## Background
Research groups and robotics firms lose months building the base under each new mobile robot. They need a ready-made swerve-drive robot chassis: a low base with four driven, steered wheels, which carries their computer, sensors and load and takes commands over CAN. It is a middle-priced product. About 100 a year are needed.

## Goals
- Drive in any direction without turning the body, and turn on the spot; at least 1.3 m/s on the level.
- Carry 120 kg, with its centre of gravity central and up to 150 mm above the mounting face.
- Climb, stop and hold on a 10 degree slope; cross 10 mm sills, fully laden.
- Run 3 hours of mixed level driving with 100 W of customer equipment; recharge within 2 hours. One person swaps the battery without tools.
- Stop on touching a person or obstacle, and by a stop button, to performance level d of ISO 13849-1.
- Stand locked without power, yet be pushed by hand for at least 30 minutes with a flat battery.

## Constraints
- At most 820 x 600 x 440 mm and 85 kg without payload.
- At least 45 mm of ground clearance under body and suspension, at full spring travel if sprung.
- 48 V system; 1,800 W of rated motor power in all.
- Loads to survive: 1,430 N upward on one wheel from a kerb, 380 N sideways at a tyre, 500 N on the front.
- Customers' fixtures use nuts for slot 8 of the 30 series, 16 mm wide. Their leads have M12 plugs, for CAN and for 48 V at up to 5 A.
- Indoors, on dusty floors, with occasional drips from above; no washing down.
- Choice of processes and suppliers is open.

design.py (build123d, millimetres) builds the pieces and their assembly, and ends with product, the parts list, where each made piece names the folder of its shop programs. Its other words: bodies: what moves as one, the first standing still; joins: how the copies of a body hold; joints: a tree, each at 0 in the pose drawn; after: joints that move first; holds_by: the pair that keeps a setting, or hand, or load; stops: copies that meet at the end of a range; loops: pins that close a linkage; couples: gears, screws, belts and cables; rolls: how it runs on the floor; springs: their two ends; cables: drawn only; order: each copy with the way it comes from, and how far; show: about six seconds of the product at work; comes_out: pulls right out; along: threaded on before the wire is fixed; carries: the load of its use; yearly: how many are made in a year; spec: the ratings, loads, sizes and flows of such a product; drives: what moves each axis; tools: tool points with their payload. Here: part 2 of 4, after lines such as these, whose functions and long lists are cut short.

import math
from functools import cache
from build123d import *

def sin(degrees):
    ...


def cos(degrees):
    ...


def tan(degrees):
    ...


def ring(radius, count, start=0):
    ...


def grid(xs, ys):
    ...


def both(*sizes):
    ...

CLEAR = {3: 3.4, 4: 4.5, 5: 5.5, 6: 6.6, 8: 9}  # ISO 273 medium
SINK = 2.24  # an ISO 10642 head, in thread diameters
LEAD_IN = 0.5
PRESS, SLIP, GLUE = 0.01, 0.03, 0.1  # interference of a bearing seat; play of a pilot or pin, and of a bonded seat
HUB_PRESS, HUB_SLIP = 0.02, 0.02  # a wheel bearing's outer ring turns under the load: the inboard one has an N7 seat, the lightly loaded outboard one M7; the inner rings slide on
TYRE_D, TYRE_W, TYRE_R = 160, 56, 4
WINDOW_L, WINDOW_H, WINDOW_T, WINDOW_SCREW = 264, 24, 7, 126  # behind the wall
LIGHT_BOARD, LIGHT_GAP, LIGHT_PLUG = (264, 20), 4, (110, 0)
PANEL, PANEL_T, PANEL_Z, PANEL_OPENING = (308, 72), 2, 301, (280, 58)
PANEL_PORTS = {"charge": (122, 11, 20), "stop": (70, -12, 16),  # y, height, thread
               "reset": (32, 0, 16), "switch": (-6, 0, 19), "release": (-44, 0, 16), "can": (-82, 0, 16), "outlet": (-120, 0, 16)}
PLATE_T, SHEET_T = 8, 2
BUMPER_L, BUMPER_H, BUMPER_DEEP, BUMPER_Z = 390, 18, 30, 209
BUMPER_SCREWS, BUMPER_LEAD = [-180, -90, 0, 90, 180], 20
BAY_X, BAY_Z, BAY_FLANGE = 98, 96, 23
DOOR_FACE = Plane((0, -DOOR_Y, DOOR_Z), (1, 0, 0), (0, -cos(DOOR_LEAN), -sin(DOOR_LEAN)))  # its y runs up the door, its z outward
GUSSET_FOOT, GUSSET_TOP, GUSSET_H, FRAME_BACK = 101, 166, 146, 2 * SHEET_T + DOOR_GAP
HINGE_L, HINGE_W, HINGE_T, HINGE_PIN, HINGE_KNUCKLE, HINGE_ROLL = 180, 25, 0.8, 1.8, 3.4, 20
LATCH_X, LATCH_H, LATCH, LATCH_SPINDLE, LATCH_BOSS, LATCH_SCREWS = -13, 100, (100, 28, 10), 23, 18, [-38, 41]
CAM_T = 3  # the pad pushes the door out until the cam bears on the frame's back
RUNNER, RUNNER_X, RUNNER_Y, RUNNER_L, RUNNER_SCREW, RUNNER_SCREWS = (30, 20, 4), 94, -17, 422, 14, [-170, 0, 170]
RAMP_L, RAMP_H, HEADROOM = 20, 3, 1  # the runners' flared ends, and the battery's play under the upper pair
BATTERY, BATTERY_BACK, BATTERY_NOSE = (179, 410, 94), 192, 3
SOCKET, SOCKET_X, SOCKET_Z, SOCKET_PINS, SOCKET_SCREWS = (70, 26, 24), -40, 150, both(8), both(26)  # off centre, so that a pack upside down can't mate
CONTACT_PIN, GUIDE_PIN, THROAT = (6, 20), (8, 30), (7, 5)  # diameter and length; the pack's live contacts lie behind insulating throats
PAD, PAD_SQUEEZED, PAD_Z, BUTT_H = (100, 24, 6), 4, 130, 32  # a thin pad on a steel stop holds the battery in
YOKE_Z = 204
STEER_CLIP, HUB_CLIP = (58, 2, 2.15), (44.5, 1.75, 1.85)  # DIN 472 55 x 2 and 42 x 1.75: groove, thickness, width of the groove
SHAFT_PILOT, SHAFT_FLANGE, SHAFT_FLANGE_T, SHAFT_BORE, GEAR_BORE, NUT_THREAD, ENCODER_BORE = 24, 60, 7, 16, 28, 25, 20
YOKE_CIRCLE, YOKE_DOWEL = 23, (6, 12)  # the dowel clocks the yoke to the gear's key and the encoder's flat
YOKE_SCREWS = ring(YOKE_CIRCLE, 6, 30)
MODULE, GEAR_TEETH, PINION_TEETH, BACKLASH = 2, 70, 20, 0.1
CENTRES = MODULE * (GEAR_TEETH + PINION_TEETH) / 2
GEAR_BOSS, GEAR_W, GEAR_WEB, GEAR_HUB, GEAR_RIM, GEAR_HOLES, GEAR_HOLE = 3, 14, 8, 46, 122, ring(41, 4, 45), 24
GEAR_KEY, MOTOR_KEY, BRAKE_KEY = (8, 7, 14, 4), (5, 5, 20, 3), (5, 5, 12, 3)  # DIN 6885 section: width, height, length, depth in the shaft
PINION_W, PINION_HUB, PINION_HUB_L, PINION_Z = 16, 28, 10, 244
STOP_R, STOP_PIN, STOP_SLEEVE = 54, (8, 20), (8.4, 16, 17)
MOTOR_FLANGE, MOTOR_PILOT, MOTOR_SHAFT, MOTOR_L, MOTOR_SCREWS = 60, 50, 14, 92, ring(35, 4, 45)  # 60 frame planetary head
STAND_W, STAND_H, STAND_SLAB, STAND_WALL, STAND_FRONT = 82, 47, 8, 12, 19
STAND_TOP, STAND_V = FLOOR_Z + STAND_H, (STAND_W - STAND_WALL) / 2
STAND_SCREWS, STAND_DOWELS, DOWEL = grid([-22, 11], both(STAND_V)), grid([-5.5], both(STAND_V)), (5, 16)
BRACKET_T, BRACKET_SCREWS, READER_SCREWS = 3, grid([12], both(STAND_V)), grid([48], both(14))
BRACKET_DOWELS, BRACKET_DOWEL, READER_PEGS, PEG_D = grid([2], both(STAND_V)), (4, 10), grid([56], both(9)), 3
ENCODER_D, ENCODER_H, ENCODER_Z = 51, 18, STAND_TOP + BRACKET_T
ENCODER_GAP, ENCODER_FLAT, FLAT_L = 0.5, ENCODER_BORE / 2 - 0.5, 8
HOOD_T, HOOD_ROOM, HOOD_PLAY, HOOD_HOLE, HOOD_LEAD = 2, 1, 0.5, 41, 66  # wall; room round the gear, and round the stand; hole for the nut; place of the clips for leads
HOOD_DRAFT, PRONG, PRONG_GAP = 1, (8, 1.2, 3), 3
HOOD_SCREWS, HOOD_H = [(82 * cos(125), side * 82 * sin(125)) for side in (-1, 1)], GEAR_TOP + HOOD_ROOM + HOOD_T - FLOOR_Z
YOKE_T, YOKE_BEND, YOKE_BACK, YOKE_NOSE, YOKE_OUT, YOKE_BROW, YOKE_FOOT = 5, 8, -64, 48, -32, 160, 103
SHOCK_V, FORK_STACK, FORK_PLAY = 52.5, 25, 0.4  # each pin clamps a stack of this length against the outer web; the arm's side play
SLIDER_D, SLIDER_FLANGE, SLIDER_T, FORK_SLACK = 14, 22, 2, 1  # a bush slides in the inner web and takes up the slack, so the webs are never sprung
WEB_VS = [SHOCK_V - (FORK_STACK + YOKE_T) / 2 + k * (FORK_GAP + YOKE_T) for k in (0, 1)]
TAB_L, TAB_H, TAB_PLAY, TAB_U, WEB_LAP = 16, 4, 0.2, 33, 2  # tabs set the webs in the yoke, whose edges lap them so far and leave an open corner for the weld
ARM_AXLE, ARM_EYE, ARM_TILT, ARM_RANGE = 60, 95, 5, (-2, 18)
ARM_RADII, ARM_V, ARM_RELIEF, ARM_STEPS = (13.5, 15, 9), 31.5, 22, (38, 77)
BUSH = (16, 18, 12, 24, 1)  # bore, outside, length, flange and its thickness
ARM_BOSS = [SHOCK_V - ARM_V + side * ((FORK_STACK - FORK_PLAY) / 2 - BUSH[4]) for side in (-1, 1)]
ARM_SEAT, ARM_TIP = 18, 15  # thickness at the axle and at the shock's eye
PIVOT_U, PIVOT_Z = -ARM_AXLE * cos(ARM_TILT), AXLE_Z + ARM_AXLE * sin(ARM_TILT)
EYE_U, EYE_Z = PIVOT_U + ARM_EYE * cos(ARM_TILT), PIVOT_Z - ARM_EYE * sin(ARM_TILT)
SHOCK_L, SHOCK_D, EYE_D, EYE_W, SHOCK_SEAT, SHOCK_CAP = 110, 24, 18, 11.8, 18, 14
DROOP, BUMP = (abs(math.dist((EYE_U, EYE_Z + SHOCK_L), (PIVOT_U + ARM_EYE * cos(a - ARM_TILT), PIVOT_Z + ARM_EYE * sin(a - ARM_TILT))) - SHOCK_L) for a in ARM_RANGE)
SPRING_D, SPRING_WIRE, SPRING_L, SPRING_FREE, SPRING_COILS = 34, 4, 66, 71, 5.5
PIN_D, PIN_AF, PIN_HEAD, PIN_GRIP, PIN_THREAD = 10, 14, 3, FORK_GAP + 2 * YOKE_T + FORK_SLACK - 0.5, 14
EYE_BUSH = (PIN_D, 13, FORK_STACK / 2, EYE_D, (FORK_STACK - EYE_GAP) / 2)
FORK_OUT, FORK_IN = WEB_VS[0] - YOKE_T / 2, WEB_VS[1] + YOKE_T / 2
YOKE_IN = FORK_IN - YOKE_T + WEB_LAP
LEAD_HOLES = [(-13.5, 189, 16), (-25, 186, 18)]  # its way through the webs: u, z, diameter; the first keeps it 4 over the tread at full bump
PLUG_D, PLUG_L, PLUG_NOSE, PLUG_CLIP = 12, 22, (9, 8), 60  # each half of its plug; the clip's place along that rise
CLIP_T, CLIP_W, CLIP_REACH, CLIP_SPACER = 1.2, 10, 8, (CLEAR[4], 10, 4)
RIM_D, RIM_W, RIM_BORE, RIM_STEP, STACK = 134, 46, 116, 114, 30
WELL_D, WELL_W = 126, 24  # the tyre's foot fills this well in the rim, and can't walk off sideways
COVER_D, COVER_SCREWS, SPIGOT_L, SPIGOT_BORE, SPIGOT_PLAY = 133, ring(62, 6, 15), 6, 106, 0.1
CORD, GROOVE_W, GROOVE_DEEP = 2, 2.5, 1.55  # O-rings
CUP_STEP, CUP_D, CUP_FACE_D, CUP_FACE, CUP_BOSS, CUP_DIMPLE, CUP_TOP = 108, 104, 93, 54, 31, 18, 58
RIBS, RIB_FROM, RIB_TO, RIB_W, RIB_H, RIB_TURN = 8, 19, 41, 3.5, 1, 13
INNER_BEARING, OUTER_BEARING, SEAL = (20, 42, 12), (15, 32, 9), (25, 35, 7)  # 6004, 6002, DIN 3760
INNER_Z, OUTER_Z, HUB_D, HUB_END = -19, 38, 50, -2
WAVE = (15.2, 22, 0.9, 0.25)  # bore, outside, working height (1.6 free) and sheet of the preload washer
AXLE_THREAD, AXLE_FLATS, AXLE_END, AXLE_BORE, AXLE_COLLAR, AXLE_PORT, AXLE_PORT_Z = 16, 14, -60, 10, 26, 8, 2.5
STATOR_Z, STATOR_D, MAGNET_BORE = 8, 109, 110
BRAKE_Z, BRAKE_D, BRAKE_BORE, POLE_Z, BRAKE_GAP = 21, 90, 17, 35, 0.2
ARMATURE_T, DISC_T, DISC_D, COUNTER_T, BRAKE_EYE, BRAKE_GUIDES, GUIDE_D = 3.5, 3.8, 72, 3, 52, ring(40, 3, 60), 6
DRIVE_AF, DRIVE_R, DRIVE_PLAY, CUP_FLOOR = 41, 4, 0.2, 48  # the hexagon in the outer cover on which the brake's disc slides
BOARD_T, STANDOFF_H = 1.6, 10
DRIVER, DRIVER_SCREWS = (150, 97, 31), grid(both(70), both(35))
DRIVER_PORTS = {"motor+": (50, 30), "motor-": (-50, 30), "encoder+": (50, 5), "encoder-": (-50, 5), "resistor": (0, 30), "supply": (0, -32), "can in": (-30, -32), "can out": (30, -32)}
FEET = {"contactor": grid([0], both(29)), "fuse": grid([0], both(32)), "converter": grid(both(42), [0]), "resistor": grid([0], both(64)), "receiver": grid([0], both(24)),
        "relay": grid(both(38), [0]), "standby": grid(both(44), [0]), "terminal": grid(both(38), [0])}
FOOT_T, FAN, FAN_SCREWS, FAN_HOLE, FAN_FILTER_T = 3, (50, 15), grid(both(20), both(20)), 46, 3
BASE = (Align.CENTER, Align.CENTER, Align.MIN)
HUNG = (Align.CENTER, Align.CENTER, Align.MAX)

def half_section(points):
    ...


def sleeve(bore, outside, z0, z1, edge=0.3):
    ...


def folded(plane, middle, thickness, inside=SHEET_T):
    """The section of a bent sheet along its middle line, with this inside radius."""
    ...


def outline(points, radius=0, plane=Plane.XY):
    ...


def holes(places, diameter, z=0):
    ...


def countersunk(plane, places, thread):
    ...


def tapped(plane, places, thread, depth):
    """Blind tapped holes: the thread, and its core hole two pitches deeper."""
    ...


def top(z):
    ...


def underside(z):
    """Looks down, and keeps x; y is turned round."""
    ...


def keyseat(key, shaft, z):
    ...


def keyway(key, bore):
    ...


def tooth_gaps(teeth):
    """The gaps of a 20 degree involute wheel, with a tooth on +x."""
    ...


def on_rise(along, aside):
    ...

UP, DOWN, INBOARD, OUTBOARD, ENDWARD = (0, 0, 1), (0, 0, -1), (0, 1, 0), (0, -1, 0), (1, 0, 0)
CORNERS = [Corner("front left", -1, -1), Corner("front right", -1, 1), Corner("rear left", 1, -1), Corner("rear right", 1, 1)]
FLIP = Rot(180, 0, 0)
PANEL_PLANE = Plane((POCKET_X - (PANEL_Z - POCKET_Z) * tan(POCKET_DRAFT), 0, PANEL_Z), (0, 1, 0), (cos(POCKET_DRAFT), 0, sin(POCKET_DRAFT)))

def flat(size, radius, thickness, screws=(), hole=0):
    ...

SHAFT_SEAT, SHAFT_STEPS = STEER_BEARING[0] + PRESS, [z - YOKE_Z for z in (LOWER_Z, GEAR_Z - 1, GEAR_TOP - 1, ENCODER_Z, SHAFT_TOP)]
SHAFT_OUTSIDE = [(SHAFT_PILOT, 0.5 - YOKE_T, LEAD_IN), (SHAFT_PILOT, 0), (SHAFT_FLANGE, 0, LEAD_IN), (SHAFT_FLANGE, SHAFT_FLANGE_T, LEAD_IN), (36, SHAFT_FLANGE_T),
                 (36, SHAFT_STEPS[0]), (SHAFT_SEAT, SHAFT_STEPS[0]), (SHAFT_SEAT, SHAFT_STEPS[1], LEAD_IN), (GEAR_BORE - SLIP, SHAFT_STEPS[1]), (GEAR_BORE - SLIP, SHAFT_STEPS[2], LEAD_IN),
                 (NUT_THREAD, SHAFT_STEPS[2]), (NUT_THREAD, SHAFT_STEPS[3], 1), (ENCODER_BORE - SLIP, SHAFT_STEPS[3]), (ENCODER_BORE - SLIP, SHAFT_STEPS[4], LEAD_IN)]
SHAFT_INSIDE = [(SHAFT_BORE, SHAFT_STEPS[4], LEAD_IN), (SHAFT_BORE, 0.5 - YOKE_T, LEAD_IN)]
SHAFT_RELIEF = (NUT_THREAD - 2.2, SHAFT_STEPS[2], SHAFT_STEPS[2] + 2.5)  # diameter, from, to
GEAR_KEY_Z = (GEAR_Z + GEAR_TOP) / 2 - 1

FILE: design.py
def make_steering_shaft():
    """Hollow for the wheel's cable; the yoke hangs under its flange, at z = 0."""
    with BuildPart() as shaft:
        revolve(half_section(SHAFT_OUTSIDE + SHAFT_INSIDE), Axis.Z)
        extrude(keyseat(GEAR_KEY, GEAR_BORE, GEAR_KEY_Z - YOKE_Z), GEAR_KEY[1], mode=Mode.SUBTRACT)
        with BuildSketch(top(SHAFT_RELIEF[1])):
            Circle(NUT_THREAD / 2)
            Circle(SHAFT_RELIEF[0] / 2, mode=Mode.SUBTRACT)
        extrude(amount=SHAFT_RELIEF[2] - SHAFT_RELIEF[1], mode=Mode.SUBTRACT)
        with Locations((ENCODER_FLAT, 0, SHAFT_STEPS[4])):  # for the encoder's set screw
            Box(ENCODER_BORE, ENCODER_BORE, FLAT_L, align=(Align.MIN, Align.CENTER, Align.MAX), mode=Mode.SUBTRACT)
        holes(YOKE_SCREWS, 6)
        holes([(YOKE_CIRCLE, 0)], YOKE_DOWEL[0] - 2 * PRESS)
    return shaft.part


GEAR_D, GEAR_H = MODULE * (GEAR_TEETH + 2), GEAR_BOSS + GEAR_W
GEAR_OUTSIDE = [(38, 0), (38, GEAR_BOSS), (GEAR_D, GEAR_BOSS, LEAD_IN), (GEAR_D, GEAR_H, LEAD_IN)]
GEAR_INSIDE = [(GEAR_BORE, GEAR_H, LEAD_IN), (GEAR_BORE, 0, LEAD_IN)]


def make_steering_gear():
    with BuildPart() as gear:
        revolve(half_section(GEAR_OUTSIDE + GEAR_INSIDE), Axis.Z)
        with BuildSketch(top(GEAR_BOSS + GEAR_WEB)):
            Circle(GEAR_RIM / 2)
            Circle(GEAR_HUB / 2, mode=Mode.SUBTRACT)
        extrude(amount=GEAR_W, mode=Mode.SUBTRACT)
        holes(GEAR_HOLES, GEAR_HOLE)
        holes([(STOP_R, 0)], STOP_PIN[0] - 3 * PRESS)
        extrude(keyway(GEAR_KEY, GEAR_BORE), GEAR_H, dir=UP, mode=Mode.SUBTRACT)
        extrude(tooth_gaps(GEAR_TEETH), GEAR_H, dir=UP, mode=Mode.SUBTRACT)
    return gear.part


PINION_D, PINION_H = MODULE * (PINION_TEETH + 2), PINION_HUB_L + PINION_W
PINION_OUTSIDE = [(PINION_HUB, 0, LEAD_IN), (PINION_HUB, PINION_HUB_L), (PINION_D, PINION_HUB_L, LEAD_IN), (PINION_D, PINION_H, LEAD_IN)]
PINION_INSIDE = [(MOTOR_SHAFT, PINION_H, LEAD_IN), (MOTOR_SHAFT, 0, LEAD_IN)]


def make_pinion():
    with BuildPart() as pinion:
        revolve(half_section(PINION_OUTSIDE + PINION_INSIDE), Axis.Z)
        extrude(keyway(MOTOR_KEY, MOTOR_SHAFT), PINION_H, dir=UP, mode=Mode.SUBTRACT)
        extrude(tooth_gaps(PINION_TEETH), PINION_H, dir=UP, mode=Mode.SUBTRACT)
        with Locations(Plane((0, 0, PINION_HUB_L / 2), z_dir=(0, 1, 0))):  # set screw
            Cylinder(5 / 2, PINION_HUB, align=BASE, mode=Mode.SUBTRACT)
    return pinion.part


STAND_TAP, BRACKET_TAP, DOWEL_DEEP, BRACKET_DOWEL_DEEP = 13.5, 8, 10, 8


def stand_plan():
    with BuildSketch() as plan:
        RectangleRounded(MOTOR_FLANGE, STAND_W, 3)
    return plan.sketch


def make_motor_stand():
    """A bridge over the pinion; toward +x its slab reaches over the gear."""
    room = STAND_H - STAND_SLAB
    with BuildPart() as stand:
        extrude(stand_plan(), STAND_H)
        Box(MOTOR_FLANGE, STAND_W - 2 * STAND_WALL, room, align=BASE, mode=Mode.SUBTRACT)
        with Locations((STAND_FRONT + MOTOR_FLANGE / 2, 0)):
            Box(MOTOR_FLANGE, STAND_W, room, align=BASE, mode=Mode.SUBTRACT)
        with Locations(top(STAND_H)):
            CounterSinkHole(MOTOR_PILOT / 2, MOTOR_PILOT / 2 + LEAD_IN, counter_sink_angle=90)
        holes(MOTOR_SCREWS, 5)
        tapped(underside(0), STAND_SCREWS, 6, STAND_TAP)
        tapped(top(STAND_H), BRACKET_SCREWS, 4, BRACKET_TAP)
        with Locations(*STAND_DOWELS):
            Hole(DOWEL[0] / 2 - PRESS, DOWEL_DEEP)
        with Locations(*[(x, y, STAND_H) for x, y in BRACKET_DOWELS]):
            Hole(BRACKET_DOWEL[0] / 2 - PRESS, BRACKET_DOWEL_DEEP)
    return stand.part


def make_encoder_bracket():
    gap, wide = MOTOR_FLANGE / 2 + 0.5, STAND_W / 2 + 1
    half = [(gap + 2, gap), (-5, gap), (-5, wide), (42, wide), (62, 20)]
    with BuildPart() as bracket:
        extrude(outline(half + [(x, -y) for x, y in reversed(half)], 2), BRACKET_T, dir=UP)
        holes(BRACKET_SCREWS, CLEAR[4])
        holes(BRACKET_DOWELS, BRACKET_DOWEL[0] + SLIP)
        holes(READER_SCREWS, 3)
        holes(READER_PEGS, PEG_D + SLIP)
    return bracket.part


def hood_body(wall):
    """The hood's hollow, grown by this wall: a roofed room for the gear, and an open one for the motor stand."""
    grow = wall + HOOD_H * tan(HOOD_DRAFT)
    with BuildPart() as body:
        with BuildSketch():
            Circle(GEAR_D / 2 + HOOD_ROOM + grow)
        extrude(amount=HOOD_H - HOOD_T + wall, taper=HOOD_DRAFT)
        fillet(body.edges().sort_by(Axis.Z)[-1], HOOD_ROOM + wall)
        with BuildSketch():
            with Locations((-CENTRES, 0)):
                RectangleRounded(MOTOR_FLANGE + 2 * (HOOD_PLAY + grow), STAND_W + 2 * (HOOD_PLAY + grow), 3 + HOOD_PLAY + grow)
        extrude(amount=HOOD_H, taper=HOOD_DRAFT)
    return body.part


def make_gear_hood():
    """It closes the gear and the stand's open sides down to the chassis plate. The origin is on the steering axis."""
    with BuildPart() as hood:
        add(hood_body(HOOD_T))
        with BuildSketch():  # feet
            for u, v in HOOD_SCREWS:
                SlotCenterPoint((u / 2, v / 2), (u, v), 12)
        extrude(amount=FOOT_T, taper=HOOD_DRAFT)
        add(hood_body(0), mode=Mode.SUBTRACT)
        with Locations(*[(0, v + side, HOOD_H) for v in both(HOOD_LEAD) for side in both((PRONG_GAP + PRONG[1]) / 2)]):  # a lead is pressed in between two prongs
            Box(*PRONG, align=BASE)
        holes([(0, 0)], HOOD_HOLE)
        holes(HOOD_SCREWS, CLEAR[4])
    return hood.part


# ================================================================ suspension
def make_right_yoke():
    """The origin is on the steering axis, on its top face; x is u and y is v."""
    half, outer_web = YOKE_T / 2, FORK_OUT + YOKE_T - WEB_LAP
    middle = [(YOKE_NOSE, -half), (YOKE_BACK + half, -half), (YOKE_BACK + half, YOKE_FOOT - YOKE_Z)]
    with BuildPart() as yoke:
        extrude(folded(Plane.XZ.offset(-YOKE_OUT), middle, YOKE_T, YOKE_BEND), YOKE_IN - YOKE_OUT, dir=INBOARD)
        with BuildSketch(Plane.YZ):  # room for the tyre
            with Locations((outer_web, YOKE_BROW - YOKE_Z)):
                RectangleRounded(YOKE_IN - YOKE_OUT, YOKE_BROW, 6, align=(Align.MAX, Align.MAX))
        extrude(amount=YOKE_BACK, mode=Mode.SUBTRACT)
        extrude(outline([(YOKE_NOSE - 30, YOKE_OUT), (YOKE_NOSE, YOKE_OUT), (YOKE_NOSE, YOKE_OUT + 44)]), YOKE_T, dir=DOWN, mode=Mode.SUBTRACT)
        fillet(yoke.edges().filter_by(Axis.X).filter_by(lambda e: abs(e.center().Z + YOKE_Z - YOKE_BROW) < 0.1).sort_by(Axis.Y)[0], 6)
        for v, (lead_u, *_) in zip(WEB_VS, LEAD_HOLES):  # for the webs' tabs
            with Locations((lead_u, v), (TAB_U, v), (YOKE_BACK, v, YOKE_FOOT - YOKE_Z)):
                Box(TAB_L + TAB_PLAY, YOKE_T + TAB_PLAY, TAB_L + TAB_PLAY, mode=Mode.SUBTRACT)
        holes([(0, 0)], SHAFT_PILOT + 0.2)
        holes(YOKE_SCREWS, CLEAR[6])
        holes([(YOKE_CIRCLE, 0)], YOKE_DOWEL[0] + SLIP)
    return yoke.part


def make_left_yoke():
    with BuildPart() as yoke:
        add(make_right_yoke())
        mirror(about=Plane.XZ, mode=Mode.REPLACE)
    return yoke.part


WEB_PINS, PLUG_SCREW = [(PIVOT_U, PIVOT_Z), (EYE_U, EYE_Z + SHOCK_L)], (PLUG_CLIP, PLUG_D / 2 + CLIP_REACH)


def web(lead, bore, taps=()):
    """One of a yoke's two cheeks, in u and z: it stiffens the bend and carries both pins."""
    # Welded from outside only: on its tabs, along the open corners, and by a fillet between the outer web's tabs. No bead lies in the fork, and its faces are masked from the powder.
    back, roof, eye, chin = YOKE_BACK + YOKE_T, YOKE_Z - YOKE_T, 13, EYE_Z + SHOCK_L - 12
    with BuildPart() as plate:
        with BuildSketch(Plane.XZ) as cheek:
            add(outline([(back, YOKE_FOOT), (back, roof - YOKE_BEND), (back + YOKE_BEND, roof), (YOKE_NOSE, roof), (YOKE_NOSE, chin), (14, chin), (-6, chin - 5), (PIVOT_U + eye + 2, 114),
                         (PIVOT_U + eye, PIVOT_Z), (PIVOT_U - eye, PIVOT_Z), (YOKE_BACK, YOKE_FOOT)]))
            with Locations(WEB_PINS[0]):
                Circle(eye)
            fillet(cheek.vertices().filter_by(lambda v: abs(v.X - YOKE_NOSE) < 0.1 and abs(v.Y - chin) < 0.1), 8)
            with Locations((lead[0], roof), (TAB_U, roof)):
                Rectangle(TAB_L, 2 * TAB_H)
            with Locations((YOKE_BACK, YOKE_FOOT)):
                Rectangle(YOKE_T, TAB_L / 2, align=(Align.MIN, Align.MIN))
            with Locations(*WEB_PINS):
                Circle(bore / 2, mode=Mode.SUBTRACT)
            with Locations(lead[:2]):
                Circle(lead[2] / 2, mode=Mode.SUBTRACT)
            for spot in taps:
                with Locations(spot):
                    Circle(4 / 2, mode=Mode.SUBTRACT)
        extrude(amount=YOKE_T / 2, both=True)
    return plate.part


def make_yoke_web():
    return web(LEAD_HOLES[0], PIN_D)


def make_inner_web():
    return web(LEAD_HOLES[1], SLIDER_D, [on_rise(*PLUG_SCREW)])


def arm_plan():
    circles = list(zip((0, ARM_AXLE, ARM_EYE), ARM_RADII))
    with BuildSketch() as plan:
        for (x0, r0), (x1, r1) in zip(circles, circles[1:]):
            lean = math.asin((r0 - r1) / (x1 - x0))
            flank = [(x + r * math.sin(lean), r * math.cos(lean)) for x, r in ((x0, r0), (x1, r1))]
            add(outline([(x, -y) for x, y in flank] + flank[::-1]))
        for x, r in circles:
            with Locations((x, 0)):
                Circle(r)
    return plan.sketch


def axle_hole():
    with BuildSketch() as hole:
        with Locations((ARM_AXLE, 0)):
            Circle(AXLE_THREAD / 2 + 0.15)
            Rectangle(2 * AXLE_THREAD, AXLE_FLATS + 0.1, mode=Mode.INTERSECT)
        fillet(hole.vertices().filter_by(lambda v: abs(v.Y) > 1), 3.2)
    return hole.sketch


def make_swing_arm():
    """The origin is on the pivot, level with the face that the axle's sleeve bears on; z runs inboard."""
    with BuildPart() as arm:
        extrude(arm_plan(), ARM_BOSS[1], dir=UP)
        with Locations((ARM_RELIEF, 0)):  # room for the outer web
            Box(ARM_EYE, ARM_EYE, ARM_BOSS[0], align=(Align.MAX, Align.CENTER, Align.MIN), mode=Mode.SUBTRACT)
        with Locations((ARM_STEPS[0], 0, ARM_SEAT), (ARM_STEPS[1], 0, ARM_TIP)):
            Box(ARM_EYE, ARM_EYE, ARM_BOSS[1], align=(Align.MIN, Align.CENTER, Align.MIN), mode=Mode.SUBTRACT)
        extrude(axle_hole(), ARM_BOSS[1], dir=UP, mode=Mode.SUBTRACT)
        with Locations(underside(ARM_BOSS[0]), top(ARM_BOSS[1])):
            CounterSinkHole(BUSH[1] / 2 - PRESS, BUSH[1] / 2 + BUSH[4], counter_sink_angle=90)
        holes([(ARM_EYE, 0)], 6)
    return arm.part


PIN_RELIEF = (6.2, PIN_GRIP, PIN_GRIP + 2)
PIN = [(0, 0), (PIN_D - SLIP, 0), (PIN_D - SLIP, PIN_GRIP, LEAD_IN), (8, PIN_GRIP), (8, PIN_GRIP + PIN_THREAD, 1), (0, PIN_GRIP + PIN_THREAD)]


def make_pivot_pin():
    """Its head is thin, to pass the tyre. Its locknut pushes the fork bush in, and clamps the sleeve, or the damper's bushes, against the outer web."""
    with BuildPart() as pin:
        revolve(half_section(PIN), Axis.Z)
        with BuildSketch():
            RegularPolygon(PIN_AF / 2, 6, major_radius=False)
        extrude(amount=-PIN_HEAD)
        with BuildSketch(top(PIN_RELIEF[1])):
            Circle(8 / 2)
            Circle(PIN_RELIEF[0] / 2, mode=Mode.SUBTRACT)
        extrude(amount=PIN_RELIEF[2] - PIN_RELIEF[1], mode=Mode.SUBTRACT)
    return pin.part


PIVOT_SLEEVE = (PIN_D, BUSH[0] - SLIP)


def make_pivot_sleeve():
    """The journal of the arm's bushes; it keeps their side play in the fork."""
    return make_sleeve(*PIVOT_SLEEVE, FORK_STACK)


SLIDER_L = SLIDER_T + YOKE_T + 2 * FORK_SLACK
SLIDER_OUTSIDE = [(SLIDER_FLANGE, 0, LEAD_IN), (SLIDER_FLANGE, SLIDER_T), (SLIDER_D - SLIP, SLIDER_T), (SLIDER_D - SLIP, SLIDER_L, 0.3)]
SLIDER_INSIDE = [(PIN_D, SLIDER_L, 0.3), (PIN_D, 0, 0.3)]


def make_fork_bush():
    """It is pushed back against the inner web while arm or damper go in. Its flange, on z = 0, is also the arm's inner thrust face."""
    with BuildPart() as bush:
        revolve(half_section(SLIDER_OUTSIDE + SLIDER_INSIDE), Axis.Z)
    return bush.part


def make_spring():
    with BuildPart() as spring:
        with BuildSketch():
            Circle(SPRING_D / 2)
            Circle(SPRING_D / 2 - SPRING_WIRE, mode=Mode.SUBTRACT)
        extrude(amount=SPRING_L)
    return spring.part


# ================================================================ hub wheel
COLLAR_Z, AXLE_TIP = INNER_Z + INNER_BEARING[2], OUTER_Z + OUTER_BEARING[2]
STATOR_SEAT, AXLE_SHOULDER = INNER_BEARING[0], 0.5 - ARM_V  # the shoulder stays clear of the arm, so that the nut clamps sleeve and bearing
BRAKE_END = OUTER_Z - WAVE[2]
AXLE_OUTSIDE = [(AXLE_THREAD, AXLE_END, 1), (AXLE_THREAD, AXLE_SHOULDER), (INNER_BEARING[0] - HUB_SLIP, AXLE_SHOULDER, LEAD_IN), (INNER_BEARING[0] - HUB_SLIP, COLLAR_Z), (AXLE_COLLAR, COLLAR_Z, 0.3),
                (AXLE_COLLAR, STATOR_Z, 0.3), (STATOR_SEAT + 4 * PRESS, STATOR_Z), (STATOR_SEAT + 4 * PRESS, BRAKE_Z, LEAD_IN), (BRAKE_BORE + 2 * PRESS, BRAKE_Z),
                (BRAKE_BORE + 2 * PRESS, BRAKE_END - 0.5, LEAD_IN), (OUTER_BEARING[0] - HUB_SLIP, BRAKE_END - 0.5), (OUTER_BEARING[0] - HUB_SLIP, AXLE_TIP, 1)]
AXLE_INSIDE = [(0, AXLE_TIP), (0, STATOR_Z), (AXLE_BORE, STATOR_Z), (AXLE_BORE, AXLE_END, LEAD_IN)]
BRAKE_KEY_Z = (BRAKE_Z + POLE_Z) / 2


def make_axle():
    # The stator's seat is knurled, and drawn plain
    with BuildPart() as axle:
        revolve(half_section(AXLE_OUTSIDE + AXLE_INSIDE), Axis.Z)
        with Locations(*[(side * (AXLE_FLATS + AXLE_THREAD) / 2, 0, AXLE_END) for side in (-1, 1)]):  # flats take the motor's torque
            Box(AXLE_THREAD, AXLE_THREAD, AXLE_SHOULDER - AXLE_END, align=BASE, mode=Mode.SUBTRACT)
        with Locations(Plane.YZ.shift_origin((0, 0, AXLE_PORT_Z))):  # the phases leave the bore on one side, the thin leads on the other
            Hole(AXLE_PORT / 2)
        extrude(keyseat(BRAKE_KEY, BRAKE_BORE, BRAKE_KEY_Z), BRAKE_KEY[1], mode=Mode.SUBTRACT)
    return axle.part


RIM_END, RIM_TAP = RIM_W / 2, 6.5
RIM_WELL = [(RIM_D, -WELL_W / 2, LEAD_IN), (WELL_D, -WELL_W / 2), (WELL_D, WELL_W / 2), (RIM_D, WELL_W / 2, LEAD_IN)]
RIM_OUTSIDE = [(RIM_D, -RIM_END), *RIM_WELL, (RIM_D, RIM_END)]
RIM_INSIDE = [(RIM_BORE, RIM_END, 0.8), (RIM_BORE, -STACK / 2), (RIM_STEP, -STACK / 2), (RIM_STEP, -RIM_END, 0.8)]


def make_rim():
    """The magnets' back iron; they stop against the step in its bore. The tyre is vulcanised onto it, over a bonding primer."""
    # Both lands beside the well are knurled against the drive's torque, and drawn plain
    with BuildPart() as rim:
        revolve(half_section(RIM_OUTSIDE + RIM_INSIDE), Axis.Z)
        tapped(top(RIM_END), COVER_SCREWS, 3, RIM_TAP)
        tapped(underside(-RIM_END), [(x, -y) for x, y in COVER_SCREWS], 3, RIM_TAP)
    return rim.part


def make_tyre():
    with BuildPart() as tyre:
        Cylinder(TYRE_D / 2, TYRE_W)
        fillet(tyre.edges().filter_by(GeomType.CIRCLE), TYRE_R)
        revolve(half_section([(0, -TYRE_W / 2), (RIM_D, -TYRE_W / 2), *RIM_WELL, (RIM_D, TYRE_W / 2), (0, TYRE_W / 2)]), Axis.Z, mode=Mode.SUBTRACT)
    return tyre.part


FACE, SPIGOT_END = TYRE_W / 2, RIM_END - SPIGOT_L
GROOVE_Z = RIM_END - SPIGOT_L / 2
INNER_COVER_OUTSIDE = [(COVER_D, -FACE, LEAD_IN), (COVER_D, -RIM_END), (RIM_STEP - SPIGOT_PLAY, -RIM_END), (RIM_STEP - SPIGOT_PLAY, -SPIGOT_END, LEAD_IN)]
INNER_COVER_DISH = [(SPIGOT_BORE, -SPIGOT_END), (SPIGOT_BORE, 1 - RIM_END), (HUB_D, 1 - RIM_END), (HUB_D, HUB_END)]
INNER_COVER_INSIDE = [(INNER_BEARING[1] - HUB_PRESS, HUB_END, LEAD_IN), (INNER_BEARING[1] - HUB_PRESS, INNER_Z), (SEAL[1], INNER_Z), (SEAL[1], -FACE, LEAD_IN)]


def o_ring_groove(spigot, z):
    floor = spigot - 2 * GROOVE_DEEP
    return half_section([(floor, z - GROOVE_W / 2), (spigot, z - GROOVE_W / 2), (spigot, z + GROOVE_W / 2), (floor, z + GROOVE_W / 2)])


def make_inner_cover():
    """Its bearing lies between a shoulder and a circlip, and takes the wheel's side load both ways."""
    with BuildPart() as cover:
        revolve(half_section(INNER_COVER_OUTSIDE + INNER_COVER_DISH + INNER_COVER_INSIDE), Axis.Z)
        revolve(o_ring_groove(RIM_STEP, -GROOVE_Z), Axis.Z, mode=Mode.SUBTRACT)
        with BuildSketch(top(COLLAR_Z)):
            Circle(HUB_CLIP[0] / 2)
        extrude(amount=HUB_CLIP[2], mode=Mode.SUBTRACT)
        countersunk(underside(-FACE), [(x, -y) for x, y in COVER_SCREWS], 3)
    return cover.part


CUP_BORE, RELIEF_D, RELIEF_Z = CUP_D - 8, 27, AXLE_TIP + 2
OUTER_COVER_SPIGOT = [(RIM_BORE - SPIGOT_PLAY, SPIGOT_END, LEAD_IN), (RIM_BORE - SPIGOT_PLAY, RIM_END), (COVER_D, RIM_END)]
OUTER_COVER_CUP = [(COVER_D, FACE, LEAD_IN), (CUP_STEP, FACE), (CUP_STEP, FACE + 3, 1), (CUP_D, FACE + 3), (CUP_D, CUP_FACE - 5), (CUP_FACE_D, CUP_FACE)]
OUTER_COVER_BOSS = [(CUP_BOSS, CUP_FACE), (CUP_BOSS, CUP_TOP, 1), (CUP_DIMPLE, CUP_TOP), (CUP_DIMPLE, CUP_TOP - 3), (0, CUP_TOP - 3)]
OUTER_COVER_SEAT = [(0, RELIEF_Z), (RELIEF_D, RELIEF_Z), (RELIEF_D, AXLE_TIP), (OUTER_BEARING[1] - PRESS, AXLE_TIP), (OUTER_BEARING[1] - PRESS, OUTER_Z, LEAD_IN)]
OUTER_COVER_INSIDE = [(CUP_BORE, OUTER_Z), (CUP_BORE, RIM_END), (SPIGOT_BORE, RIM_END), (SPIGOT_BORE, SPIGOT_END)]


def ribs():
    with BuildSketch() as star:
        with PolarLocations((RIB_FROM + RIB_TO) / 2, RIBS):
            RectangleRounded(RIB_TO - RIB_FROM, RIB_W, 1)
    return star.sketch


def drive_hexagon(play=0):
    with BuildSketch() as drive:
        RegularPolygon((DRIVE_AF + play) / 2, 6, major_radius=False)
        fillet(drive.vertices(), DRIVE_R)
    return drive.sketch


def make_outer_cover():
    """A deep cup round the brake; its hexagon boss holds the outer bearing and drives the brake's disc."""
    with BuildPart() as cover:
        revolve(half_section(OUTER_COVER_SPIGOT + OUTER_COVER_CUP + OUTER_COVER_BOSS + OUTER_COVER_SEAT + OUTER_COVER_INSIDE), Axis.Z)
        with BuildSketch(top(OUTER_Z)):
            Circle(CUP_BORE / 2)
            add(drive_hexagon(), mode=Mode.SUBTRACT)
        extrude(amount=CUP_FLOOR - OUTER_Z, mode=Mode.SUBTRACT)
        chamfer(cover.faces().filter_by(Plane.XY).filter_by_position(Axis.Z, OUTER_Z - 0.1, OUTER_Z + 0.1)[0].outer_wire().edges(), LEAD_IN)
        revolve(o_ring_groove(RIM_BORE, GROOVE_Z), Axis.Z, mode=Mode.SUBTRACT)
        extrude(top(CUP_FACE) * ribs(), RIB_H)
        countersunk(top(FACE), COVER_SCREWS, 3)
    return cover.part


# ================================================================ standard parts
# Screws and plain nuts go in with medium thread locker, and the steering gears are greased; neither is drawn
# No liquid locker goes near acrylic, ABS or PC, which it cracks: the light screws go in dry, the panel screws have lock nuts, and those of hoods, fan, receiver, safety relay and standby battery a nylon patch.
KEY_SIZE = {3: 2, 4: 2.5, 5: 3, 6: 4, 8: 5}
CAP_HEAD = {3: 5.5, 4: 7, 5: 8.5, 6: 10, 8: 13}
BUTTON_HEAD = {3: 5.7, 4: 7.6, 5: 9.5, 6: 10.5, 8: 14}
SCREWS = {"Yoke screw": ("ISO7380", 6, 12), "Housing screw": ("ISO4762", 6, 20), "Stand screw": ("ISO4762", 6, 20), "Motor screw": ("ISO4762", 5, 16),
          "Bracket screw": ("ISO7380", 4, 10), "Reader screw": ("ISO4762", 3, 14), "Pinion set screw": ("ISO4026", 5, 6), "Encoder set screw": ("ISO4026", 4, 6),
          "Cover screw": ("ISO10642", 3, 10), "Post screw": ("ISO4762", 8, 20), "Deck frame screw": ("ISO10642", 8, 20),
          "Deck panel screw": ("ISO10642", 3, 14), "Rail screw": ("ISO10642", 4, 16), "Skirt screw": ("ISO7380", 5, 10), "Bumper screw": ("ISO7380", 4, 8),
          "Bay screw": ("ISO7380", 6, 10), "Stop screw": ("ISO7380", 8, 25), "Runner screw": ("ISO10642", 4, 8), "Socket screw": ("ISO7380", 4, 16),
          "Latch screw": ("ISO7380", 4, 8), "Cam screw": ("ISO7380", 5, 10), "Unit screw": ("ISO4762", 4, 10), "Fan screw": ("ISO4762", 4, 30),
          "Board screw": ("ISO7380", 3, 6), "Light screw": ("ISO7380", 3, 12), "Panel screw": ("ISO7380", 4, 12), "Shell screw": ("ISO4762", 5, 20),
          "Clip screw": ("ISO7380", 4, 10), "Plug clip screw": ("ISO7380", 4, 12), "Hood screw": ("ISO4762", 4, 10), "Shield screw": ("ISO7380", 4, 8),
          "Upper runner screw": ("ISO10642", 4, 35), "Long clip screw": ("ISO7380", 4, 22)}


def hexagon(across, z):
    with BuildSketch(top(z)) as section:
        RegularPolygon(across / 2, 6, major_radius=False)
    return section.sketch


@cache
def make_screw(name):
    standard, d, length = SCREWS[name]
    head, high = {"ISO4762": ([(d, 0), (CAP_HEAD[d], 0), (CAP_HEAD[d], d, d / 10)], d),
                  "ISO7380": ([(d, 0), (BUTTON_HEAD.get(d), 0), (BUTTON_HEAD.get(d), 0.1 * d), (1.5 * d, 0.35 * d), (0.9 * d, 0.55 * d)], 0.55 * d),
                  "ISO10642": ([(d, (d - SINK * d) / 2), (SINK * d, 0)], 0), "ISO4026": ([(d, 0)], 0)}[standard]
    key = {"ISO4762": KEY_SIZE[d] + (0.5 if d < 5 else 1), "ISO4026": d / 2}.get(standard, KEY_SIZE[d])
    with BuildPart() as screw:
        revolve(half_section([(0, -length), (d, -length, d / 10), *head, (0, high)]), Axis.Z)
        extrude(hexagon(key, high), -0.4 * d, mode=Mode.SUBTRACT)
    return screw.part


def make_shoulder_screw(d, length, thread, tail, head, high):
    """ISO 7379; the shoulder's end seats on z = 0."""
    with BuildPart() as screw:
        revolve(half_section([(0, -tail), (thread, -tail, 0.6), (thread, 0), (d - SLIP, 0), (d - SLIP, length), (head, length), (head, length + high, 0.6), (0, length + high)]), Axis.Z)
        extrude(hexagon(d / 2, length + high), -0.6 * high, mode=Mode.SUBTRACT)
    return screw.part


def make_nut(thread, across, high, collar=0):
    with BuildPart() as nut:
        extrude(hexagon(across, 0), high)
        if collar:
            Cylinder(0.45 * across, high + collar, align=BASE)
        Hole(thread / 2)
    return nut.part


def make_slotted_nut(thread, outside, high):
    with BuildPart() as nut:
        revolve(sleeve(thread, outside, 0, high, LEAD_IN), Axis.Z)
        with PolarLocations(outside / 2, 4, 45):
            Box(4, 5, high, align=BASE, mode=Mode.SUBTRACT)
    return nut.part


def make_sleeve(bore, outside, length):
    with BuildPart() as tube:
        revolve(sleeve(bore, outside, 0, length), Axis.Z)
    return tube.part


def make_flanged(bore, outside, length, flange, thickness):
    """A flanged bush or a clinch nut: the flange seats on z = 0, the body goes down."""
    with BuildPart() as bush:
        revolve(half_section([(bore, thickness - length), (outside, thickness - length, 0.3), (outside, 0), (flange, 0), (flange, thickness), (bore, thickness)]), Axis.Z)
    return bush.part


def make_dowel(d, length):
    with BuildPart() as pin:
        revolve(half_section([(0, 0), (d, 0, d / 10), (d, length, d / 10), (0, length)]), Axis.Z)
    return pin.part


def make_key(key):
    """It lies along z, with its underside on x = 0."""
    with BuildPart() as bar:
        extrude(keyseat(key, 2 * key[3], 0), key[1])
    return bar.part


def ball_track(bore, outside, width, play=0):
    with BuildSketch(Plane.XZ) as ball:
        with Locations(((bore + outside) / 4, width / 2)):
            Circle(0.14 * (outside - bore) + play)
    return ball.sketch


def make_inner_ring(bore, outside, width):
    with BuildPart() as race:
        revolve(sleeve(bore, bore + 0.32 * (outside - bore), 0, width, LEAD_IN), Axis.Z)
        revolve(ball_track(bore, outside, width, SLIP), Axis.Z, mode=Mode.SUBTRACT)
    return race.part

def make_outer_ring(bore, outside, width):
    """With balls and seals, which lie 0.3 below its faces."""
    inner, land = bore + 0.32 * (outside - bore) + 0.1, outside - 0.25 * (outside - bore)
    with BuildPart() as race:
        revolve(half_section([(inner, 0.3), (land, 0.3), (land, 0), (outside, 0, LEAD_IN), (outside, width, LEAD_IN), (land, width), (land, width - 0.3), (inner, width - 0.3)]), Axis.Z)
        revolve(ball_track(bore, outside, width), Axis.Z)
    return race.part


def make_circlip(groove, thickness):
    with BuildPart() as clip:
        with BuildSketch():
            Circle(groove / 2)
            with Locations((0, -groove / 58)):
                Circle(0.43 * groove, mode=Mode.SUBTRACT)
            Rectangle(groove / 6, groove, align=(Align.CENTER, Align.MAX), mode=Mode.SUBTRACT)
        extrude(amount=thickness)
    return clip.part


def make_o_ring(spigot):
    with BuildPart() as seal:
        Torus(spigot / 2 - GROOVE_DEEP + CORD / 2, CORD / 2)
    return seal.part


def make_shaft_seal():
    shaft, outside, width = SEAL
    with BuildPart() as seal:
        revolve(half_section([(shaft + 2, 0), (outside, 0), (outside, width, LEAD_IN), (outside - 3, width), (outside - 3, 1.5), (shaft + 5, 1.5), (shaft + 4, width - 1), (shaft, width - 1.5), (shaft, width - 2.5)]), Axis.Z)
    return seal.part


def make_wave_washer():
    """At its working height: three crests on each side."""
    bore, outside, high, sheet = WAVE
    with BuildPart() as washer:
        with BuildSketch():
            Circle(outside / 2)
            Circle(bore / 2, mode=Mode.SUBTRACT)
        extrude(amount=high)
        for z, start in ((sheet, 0), (-sheet, 60)):
            with Locations((0, 0, z)):
                with PolarLocations(outside / 2, 3, start):
                    Box(10, 7, high, align=BASE, mode=Mode.SUBTRACT)
    return washer.part


def make_grommet(hole, panel):
    lip = hole + 2 * max(1, hole // 10)
    with BuildPart() as grommet:
        revolve(half_section([(hole - 4, -2), (lip, -2, LEAD_IN), (lip, 0), (hole, 0), (hole, panel), (lip, panel), (lip, panel + 2, LEAD_IN), (hole - 4, panel + 2)]), Axis.Z)
    return grommet.part


def make_cable_clip(cable):
    """A P-clip, closed: its legs lie on z = 0 toward +x, and the cable runs along y."""
    screw = cable / 2 + CLIP_REACH
    with BuildPart() as clip:
        with BuildSketch(Plane.XZ):
            Rectangle(screw + 5, 2 * CLIP_T, align=(Align.MIN, Align.MIN))
            with Locations((0, cable / 2 + CLIP_T)):
                Circle(cable / 2 + CLIP_T)
                Circle(cable / 2, mode=Mode.SUBTRACT)
        extrude(amount=CLIP_W / 2, both=True)
        holes([(screw, 0)], 4.4)
    return clip.part


def make_standoff():
    with BuildPart() as standoff:
        extrude(hexagon(5.5, 0), STANDOFF_H)
        Cylinder(3 / 2, 6, align=HUNG)
        with Locations(top(STANDOFF_H)):
            Hole(3 / 2, 7)
    return standoff.part


# ================================================================ bought units
STATOR_HOLES, COILS, POLES = ring(24, 4, 45), 27, 30


def make_stator():
    """A wound stack on an aluminium spider."""
    with BuildPart() as stator:
        revolve(half_section([(STATOR_SEAT, STATOR_Z, LEAD_IN), (STATOR_SEAT, BRAKE_Z - 1), (32, BRAKE_Z - 1), (32, STATOR_Z + 4), (66, STATOR_Z + 4), (66, STACK / 2),
                              (STATOR_D, STACK / 2), (STATOR_D, -STACK / 2), (66, -STACK / 2), (66, STATOR_Z)]), Axis.Z)
        with PolarLocations(43.5, COILS):
            Box(15, 7.5, STACK + 8)
        holes(STATOR_HOLES, 10)
    return stator.part


def make_magnet_ring():
    with BuildPart() as magnets:
        revolve(sleeve(MAGNET_BORE, RIM_BORE - 0.1, -STACK / 2, STACK / 2, LEAD_IN), Axis.Z)
        with PolarLocations(MAGNET_BORE / 2, POLES):
            Box(3, 1, STACK, mode=Mode.SUBTRACT)
    return magnets.part


def make_wheel_reader():
    """It stands on the stator's spider and faces the ring on the inner cover."""
    with BuildPart() as reader:
        with Locations((-26, 0, STATOR_Z)):
            Box(9, 16, STATOR_Z - HUB_END - 1, align=HUNG)
    return reader.part


DISC_Z = POLE_Z + ARMATURE_T + BRAKE_GAP


def make_brake_body():
    """The coil's pot with its springs, and the counter plate that it carries on three guide sleeves."""
    with BuildPart() as brake:
        revolve(half_section([(BRAKE_BORE, BRAKE_Z, 0.3), (BRAKE_D, BRAKE_Z, 1), (BRAKE_D, POLE_Z), (AXLE_COLLAR, POLE_Z), (AXLE_COLLAR, BRAKE_END), (BRAKE_BORE, BRAKE_END)]), Axis.Z)
        extrude(keyway(BRAKE_KEY, BRAKE_BORE), POLE_Z, dir=UP, mode=Mode.SUBTRACT)
        with Locations(*[(x, y, POLE_Z) for x, y in BRAKE_GUIDES]):
            Cylinder(GUIDE_D / 2, DISC_Z + DISC_T - POLE_Z, align=BASE)
        revolve(sleeve(BRAKE_EYE, BRAKE_D, DISC_Z + DISC_T, DISC_Z + DISC_T + COUNTER_T), Axis.Z)
    return brake.part


def make_brake_armature():
    """Released, on the coil's pot. Without current the springs slide it along the guide sleeves and clamp the disc."""
    with BuildPart() as armature:
        revolve(sleeve(BRAKE_EYE, BRAKE_D, POLE_Z, POLE_Z + ARMATURE_T), Axis.Z)
        holes(BRAKE_GUIDES, GUIDE_D + 0.1)
    return armature.part


def make_brake_disc():
    """Lined on both faces; it turns with the wheel and slides on the outer cover's hexagon."""
    with BuildPart() as disc:
        with BuildSketch(top(DISC_Z)):
            Circle(DISC_D / 2)
            add(drive_hexagon(DRIVE_PLAY), mode=Mode.SUBTRACT)
        extrude(amount=DISC_T)
    return disc.part


def plug_nose():
    with BuildSketch() as nose:
        Circle(PLUG_NOSE[0] / 2)
        with Locations((PLUG_NOSE[0] / 2, 0)):  # its key
            Rectangle(2, 2, mode=Mode.SUBTRACT)
    return nose.sketch


def make_wheel_plug():
    """On the wheel's own short cable. It passes the arm and the axle's nut; it meets its socket on z = 0."""
    with BuildPart() as plug:
        revolve(half_section([(0, -PLUG_L), (PLUG_D, -PLUG_L, 1.5), (PLUG_D, 0), (0, 0)]), Axis.Z)
        extrude(plug_nose(), PLUG_NOSE[1])
    return plug.part


def make_wheel_socket():
    """On the cable from the driver. It passes the steering shaft's bushes and the webs' grommets."""
    with BuildPart() as socket:
        revolve(half_section([(0, 0), (PLUG_D, 0), (PLUG_D, PLUG_L, 1.5), (0, PLUG_L)]), Axis.Z)
        extrude(plug_nose(), PLUG_NOSE[1], mode=Mode.SUBTRACT)
    return socket.part


def make_steering_motor():
    """The flange seats on z = 0; the planetary head and the flat motor stand above it."""
    with BuildPart() as motor:
        add(flat((MOTOR_FLANGE, MOTOR_FLANGE), 4, 8, MOTOR_SCREWS, CLEAR[5]))
        revolve(half_section([(0, -3), (MOTOR_PILOT - SLIP, -3, LEAD_IN), (MOTOR_PILOT - SLIP, 8), (58, 8), (58, 48), (60, 48), (60, MOTOR_L - 12), (56, MOTOR_L - 12), (56, MOTOR_L, 2), (0, MOTOR_L)]), Axis.Z)
        with Locations((-34, 0, 60)):  # its socket
            Box(12, 18, 16)
        with Locations((0, 0, -3)):
            Hole(10.05, 20)
    return motor.part


MOTOR_KEY_Z = PINION_Z + PINION_H / 2


def make_motor_shaft():
    end = PINION_Z - STAND_TOP
    with BuildPart() as shaft:
        revolve(half_section([(0, end), (MOTOR_SHAFT - PRESS, end, LEAD_IN), (MOTOR_SHAFT - PRESS, end + PINION_H), (20, end + PINION_H), (20, 17), (0, 17)]), Axis.Z)
        extrude(keyseat(MOTOR_KEY, MOTOR_SHAFT, MOTOR_KEY_Z - STAND_TOP), MOTOR_KEY[1], mode=Mode.SUBTRACT)
    return shaft.part


def make_encoder_ring():
    with BuildPart() as encoder:
        revolve(half_section([(ENCODER_BORE, 0, LEAD_IN), (ENCODER_D, 0), (ENCODER_D, 10), (33, 10), (33, ENCODER_H, LEAD_IN), (ENCODER_BORE, ENCODER_H)]), Axis.Z)
        with Locations(Plane.YZ.shift_origin((0, 0, ENCODER_H - 4))):
            Cylinder(4 / 2, ENCODER_D, align=BASE, mode=Mode.SUBTRACT)
    return encoder.part


def make_encoder_reader():
    with BuildPart() as reader:
        with Locations((CENTRES - ENCODER_D / 2 - ENCODER_GAP, 0)):
            Box(22, 36, 10, align=(Align.MAX, Align.CENTER, Align.MIN))
        fillet(reader.edges().filter_by(Axis.Z), 1.5)
        holes(READER_SCREWS, CLEAR[3])
        with Locations(*READER_PEGS):
            Cylinder(PEG_D / 2, BRACKET_T - 0.5, align=HUNG)
    return reader.part


# ---------------------------------------------------------------- damper: each half has its origin in its eye
BUFFER, GLAND = 2, 4
BODY_END = SHOCK_SEAT + BUFFER + BUMP - SHOCK_L


def make_damper_body():
    with BuildPart() as body:
        revolve(half_section([(8.1, BODY_END), (SHOCK_D, BODY_END, 1), (SHOCK_D, -SHOCK_CAP, 1.5), (11, -SHOCK_CAP), (11, -7), (0, -7),
                              (0, -SHOCK_CAP - 2), (18.1, -SHOCK_CAP - 2), (18.1, BODY_END + GLAND), (8.1, BODY_END + GLAND)]), Axis.Z)
        with Locations(Plane.XZ):
            Cylinder(EYE_D / 2, EYE_W)
            Hole(EYE_BUSH[1] / 2 + SLIP)
    return body.part


def make_damper_rod():
    piston = SHOCK_L + BODY_END + GLAND + DROOP
    with BuildPart() as rod:
        revolve(half_section([(0, SHOCK_SEAT - 3), (SPRING_D + 1, SHOCK_SEAT - 3, 1), (SPRING_D + 1, SHOCK_SEAT), (SHOCK_D, SHOCK_SEAT), (SHOCK_D, SHOCK_SEAT + BUFFER),
                              (8, SHOCK_SEAT + BUFFER), (8, piston), (18, piston), (18, piston + 5), (0, piston + 5)]), Axis.Z)
        Box(EYE_D - 2, EYE_W, SHOCK_SEAT - 3, align=BASE)
        with Locations(Plane.XZ):
            Cylinder(EYE_D / 2, EYE_W)
            Hole(8 / 2 + SLIP)
    return rod.part


# ---------------------------------------------------------------- door furniture and battery
def make_hinge_leaf(side, first, bore):
    """Folded shut: the pin runs along x, and the leaves point along +z with their backs a knuckle apart."""
    with BuildPart() as leaf:
        with Locations((0, side * (HINGE_KNUCKLE - HINGE_T) / 2)):
            Box(HINGE_L, HINGE_T, HINGE_W / 2, align=BASE)
        Cylinder(HINGE_KNUCKLE / 2, HINGE_L, rotation=(0, 90, 0))
        with Locations(*[((k + 0.5) * HINGE_ROLL - HINGE_L / 2, 0, 0) for k in range(first, HINGE_L // HINGE_ROLL, 2)]):
            Box(HINGE_ROLL + 0.2, 2 * HINGE_KNUCKLE, HINGE_KNUCKLE + 0.4, mode=Mode.SUBTRACT)
        Cylinder(bore / 2, HINGE_L, rotation=(0, 90, 0), mode=Mode.SUBTRACT)
    return leaf.part


def sector(radius, start, end, z):
    return outline([(0, 0), *[(radius * cos(start + (end - start) * k / 4), radius * sin(start + (end - start) * k / 4)) for k in range(5)]], plane=top(z))


def make_latch_housing():
    """It sits on the door's face, z = 0, with the key button beside the lever."""
    length, wide, high = LATCH
    with BuildPart() as housing:
        with BuildSketch():
            SlotOverall(length, wide)
        extrude(amount=high)
        fillet(housing.edges().group_by(Axis.Z)[-1], 1.5)
        with BuildSketch(top(high)):  # finger hollow
            with Locations((-30, 0)):
                SlotOverall(23, 20)
        extrude(amount=-2, mode=Mode.SUBTRACT)
        with Locations((-21.5, 0, high - 2)):
            Box(16, 20, 5, align=BASE)
        with BuildSketch(top(high + 3)):  # the lock's barrel and its keyhole
            with Locations((-21, -1)):
                Circle(4.5)
                Circle(4.2, mode=Mode.SUBTRACT)
                Rectangle(7, 1.5)
        extrude(amount=-3, mode=Mode.SUBTRACT)
        with Locations((-34.5, -1, high - 2)):  # the button's rivet
            Cone(1.5, 0.8, 0.8, align=BASE)
        with Locations((LATCH_SPINDLE, 0)):
            Cylinder(LATCH_BOSS / 2, FRAME_BACK - 0.1, align=HUNG)
            Hole(5 + SLIP)
        extrude(Pos(LATCH_SPINDLE, 0) * sector(8.5, -15, 105, 2), 4.1, dir=UP, mode=Mode.SUBTRACT)  # a quarter turn
        with Locations(*grid(LATCH_SCREWS, [0])):
            Hole(4 / 2, 7.5)
    return housing.part


def make_latch_lever():
    high = LATCH[2]
    with BuildPart() as lever:
        with BuildSketch(top(high + 0.1)):
            Circle(10)
            Rectangle(34.5, 20, align=(Align.MAX, Align.CENTER))
        extrude(amount=3)
        with Locations((0, 0, -FRAME_BACK)):
            Cylinder(5, FRAME_BACK + high + 0.1, align=BASE)
            Box(7, 7, CAM_T - 0.2, align=HUNG)
        extrude(sector(8, -15, 15, 2.05), 4, dir=UP)
        with Locations((0, 0, -FRAME_BACK - CAM_T)):
            Hole(5 / 2, 13)
    return lever.part


def make_latch_cam():
    with BuildPart() as cam:
        with BuildSketch():
            with Locations((0, 14)):
                SlotOverall(46, 18, rotation=90)
            Rectangle(7.1, 7.1, mode=Mode.SUBTRACT)
        extrude(amount=-CAM_T)
    return cam.part


def make_door_pad():
    return flat(PAD[:2], 4, PAD[2])


BATTERY_Z = BAY_Z + SHEET_T + RUNNER[2]
UPPER_RUNNER_Z = BATTERY_Z + BATTERY[2] + HEADROOM


def make_battery():
    """The origin is at the foot of its back, in which the contacts lie sunk."""
    back = Plane((SOCKET_X, 0, SOCKET_Z - BATTERY_Z), (1, 0, 0), (0, 1, 0))
    with BuildPart() as battery:
        Box(*BATTERY, align=(Align.CENTER, Align.MAX, Align.MIN))
        fillet(battery.edges().filter_by(Axis.Y), 4)
        chamfer(battery.edges().group_by(Axis.Y)[-1], BATTERY_NOSE)
        with BuildSketch(Plane.XZ.offset(BATTERY[1])):  # grip
            with Locations((0, BATTERY[2] - 30)):
                SlotOverall(100, 26)
        extrude(amount=-25, mode=Mode.SUBTRACT)
        with BuildSketch(Plane.XZ.offset(BATTERY[1] - 4)):  # the fingers hook up behind its lip
            with Locations((0, BATTERY[2] - 18)):
                RectangleRounded(90, 28, 6)
        extrude(amount=-21, mode=Mode.SUBTRACT)
        with Locations(back):
            with Locations(*grid(SOCKET_PINS, [0])):
                CounterBoreHole(CONTACT_PIN[0] / 2, THROAT[0] / 2, THROAT[1], CONTACT_PIN[1] + 2)
            with Locations(*grid(SOCKET_SCREWS, [0])):
                CounterSinkHole(GUIDE_PIN[0] / 2 + 0.05, GUIDE_PIN[0] / 2 + 1.5, GUIDE_PIN[1] + 2, 90)
    return battery.part


def contact_block():
    with BuildPart() as block:
        with Locations((0, -5, -3)):
            Box(10, SOCKET[1] / 2 + 5, 18, align=(Align.CENTER, Align.MIN, Align.MAX))
        revolve(half_section([(0, -3), (CONTACT_PIN[0], -3), (*CONTACT_PIN, 1), (0, CONTACT_PIN[1])]), Axis.Z)
    return block.part


def make_socket_contact():
    """Its pin enters the battery; the lead is crimped into its top."""
    return contact_block()


def make_battery_socket():
    """Its back is on z = 0; its two guide pins meet the battery before the contacts do."""
    with BuildPart() as socket:
        add(flat(SOCKET[:2], 3, SOCKET[2]))
        with Locations(*[(x, 0, SOCKET[2]) for x in SOCKET_SCREWS]):
            Cylinder(GUIDE_PIN[0] / 2, GUIDE_PIN[1] - 6, align=BASE)
            with Locations((0, 0, GUIDE_PIN[1] - 6)):
                Cone(GUIDE_PIN[0] / 2, 2, 6, align=BASE)
        with Locations(*[(x, 0, SOCKET[2]) for x in SOCKET_PINS]):
            add(contact_block(), mode=Mode.SUBTRACT)
        with Locations(*grid(SOCKET_SCREWS, [0])):
            Hole(4 / 2, 11)
    return socket.part


def make_bumper():
    """A rubber contact edge on its carrier; its back is on x = 0."""
    with BuildPart() as bumper:
        with BuildSketch(Plane.XZ):
            with Locations((BUMPER_DEEP - BUMPER_H / 2, 0)):
                Circle(BUMPER_H / 2)
                Rectangle(BUMPER_DEEP - BUMPER_H / 2, BUMPER_H, align=(Align.MAX, Align.CENTER))
        extrude(amount=BUMPER_L / 2, both=True)
        with Locations(Plane.YZ.offset(0)):
            with Locations(*grid(BUMPER_SCREWS, [-1])):
                Hole(4 / 2, 8)
    return bumper.part


# ---------------------------------------------------------------- electrics
PLUG_H = 8


def footed(size, case, screws, ports=(), plug=(12, 9)):
    """A case on a mounting foot, with sockets on its top."""
    with BuildPart() as unit:
        add(flat(size, 3, FOOT_T, screws, CLEAR[4]))
        add(flat(case[:2], 2, case[2]))
        if ports:
            with Locations(*[(x, y, case[2]) for x, y in ports]):
                Box(*plug, PLUG_H, align=BASE)
    return unit.part


CASES = {"contactor": (44, 44, 50), "fuse": (22, 52, 18), "converter": (72, 72, 30), "resistor": (40, 116, 20), "receiver": (26, 36, 12),
         "relay": (64, 34, 44), "standby": (76, 74, 40), "terminal": (64, 22, 14)}
UNIT_PORTS = {"contactor": {"in": (-12, 10), "out": (12, 10), "coil": (0, -14)}, "fuse": {"in": (0, 18), "out": (0, -18)},
              "converter": {"in": (-24, -24), "out": (0, -24), "standby": (-24, 0)}, "resistor": {"in": (0, 0)}, "receiver": {"out": (0, 0)},
              "relay": {"edge": (-22, 0), "board": (22, 0)}, "standby": {"in": (26, 3), "out": (26, 24)},
              "terminal": {"rear right": (-25, 0), "rear left": (-12.5, 0), "in": (0, 0), "front left": (12.5, 0), "front right": (25, 0)}}


def make_unit(name):
    reach = [2 * (max(abs(spot[k]) for spot in FEET[name]) + 6) for k in (0, 1)]
    return footed([max(a, b) for a, b in zip(reach, CASES[name])], CASES[name], FEET[name], list(UNIT_PORTS[name].values()))


def make_driver():
    return footed(DRIVER[:2], (DRIVER[0] - 22, DRIVER[1] - 4, DRIVER[2]), DRIVER_SCREWS, list(DRIVER_PORTS.values()), (20, 11))


def make_fan():
    side, high = FAN
    with BuildPart() as fan:
        add(flat((side, side), 4, high, FAN_SCREWS, CLEAR[4]))
        Hole(side / 2 - 2)
        Cylinder(11, high - 1, align=BASE)
        with PolarLocations(17, 3):  # struts
            Box(14, 2, 2, align=BASE)
        with Locations((0, 0, 8)):
            with PolarLocations(16, 7):
                Box(12, 9, 1, rotation=(35, 0, 0))
    return fan.part


def make_fan_filter():
    """A felt in a plastic guard, screwed on under the fan's hole."""
    with BuildPart() as guard:
        add(flat((FAN[0], FAN[0]), 4, FAN_FILTER_T, FAN_SCREWS, CLEAR[4]))
        with BuildSketch(top(FAN_FILTER_T)):
            Circle(FAN_HOLE / 2)
            with PolarLocations(0, 2, angular_range=180):
                Rectangle(FAN_HOLE, 2, mode=Mode.SUBTRACT)
        extrude(amount=-1, mode=Mode.SUBTRACT)
    return guard.part


def make_panel_part(port, head, rise, deep):
    """A switch or socket that goes through the rear panel from the front, z = 0."""
    thread = PANEL_PORTS[port][2]
    with BuildPart() as part:
        revolve(half_section([(0, -deep), (thread - 2, -deep), (thread - 2, -10), (thread, -10), (thread, 0), (head, 0), (head, rise, 1), (0, rise)]), Axis.Z)
        if port in ("can", "outlet"):
            with BuildSketch(top(rise)):  # M12 socket: room for the plug round the insert, and the female contacts
                Circle(12 / 2)
                Circle(8.4 / 2, mode=Mode.SUBTRACT)
                with PolarLocations(2.75, 4, 45):
                    Circle(0.6)
            extrude(amount=-9, mode=Mode.SUBTRACT)
        if port in ("switch", "reset", "release"):
            Cylinder((thread - 5) / 2, rise + 1, align=BASE)
    return part.part


def make_stop_head():
    with BuildPart() as head:
        Cylinder(6.5, 8, align=BASE)
        with Locations((0, 0, 8)):
            Cylinder(15, 14, align=BASE)
        fillet(head.edges().group_by(Axis.Z)[-1], 7)
    return head.part


PANEL_PARTS = {"charge": (26, 18, 24), "stop": (20, 5, 28), "reset": (18, 2, 24), "switch": (22, 2, 30), "release": (18, 2, 36), "can": (20, 4, 15), "outlet": (20, 4, 15)}  # head, rise, depth


# ================================================================ assembly
def facing(point, axis, x=(1, 0, 0)):
    return Location(Plane(point, x, axis))


def port(name, z=0):
    return PANEL_PLANE.location * Pos(*PANEL_PORTS[name][:2], PANEL_T + z)


def on(places, z):
    return [Pos(x, y, z) for x, y in places]


def under(places, z):
    return [Pos(x, y, z) * FLIP for x, y in places]


def behind_socket(y):
    return [facing((SOCKET_X + x, y, SOCKET_Z), (0, 1, 0)) for x in SOCKET_SCREWS]


def copies(places, piece):
    return [place * piece for place in places]


def corners(place, piece):
    """The piece at each corner; place gives one location for a corner, or a list of them."""
    found = [place(corner) for corner in CORNERS]
    return [at * piece for places in found for at in (places if isinstance(places, list) else [places])]


DOOR_AT = DOOR_FACE.location
LATCH_AT = DOOR_AT * Pos(LATCH_X, LATCH_H)
SPINDLE_AT = LATCH_AT * Pos(LATCH_SPINDLE, 0)
LIGHT_BOARD_Z = -WINDOW_T - LIGHT_GAP - BOARD_T
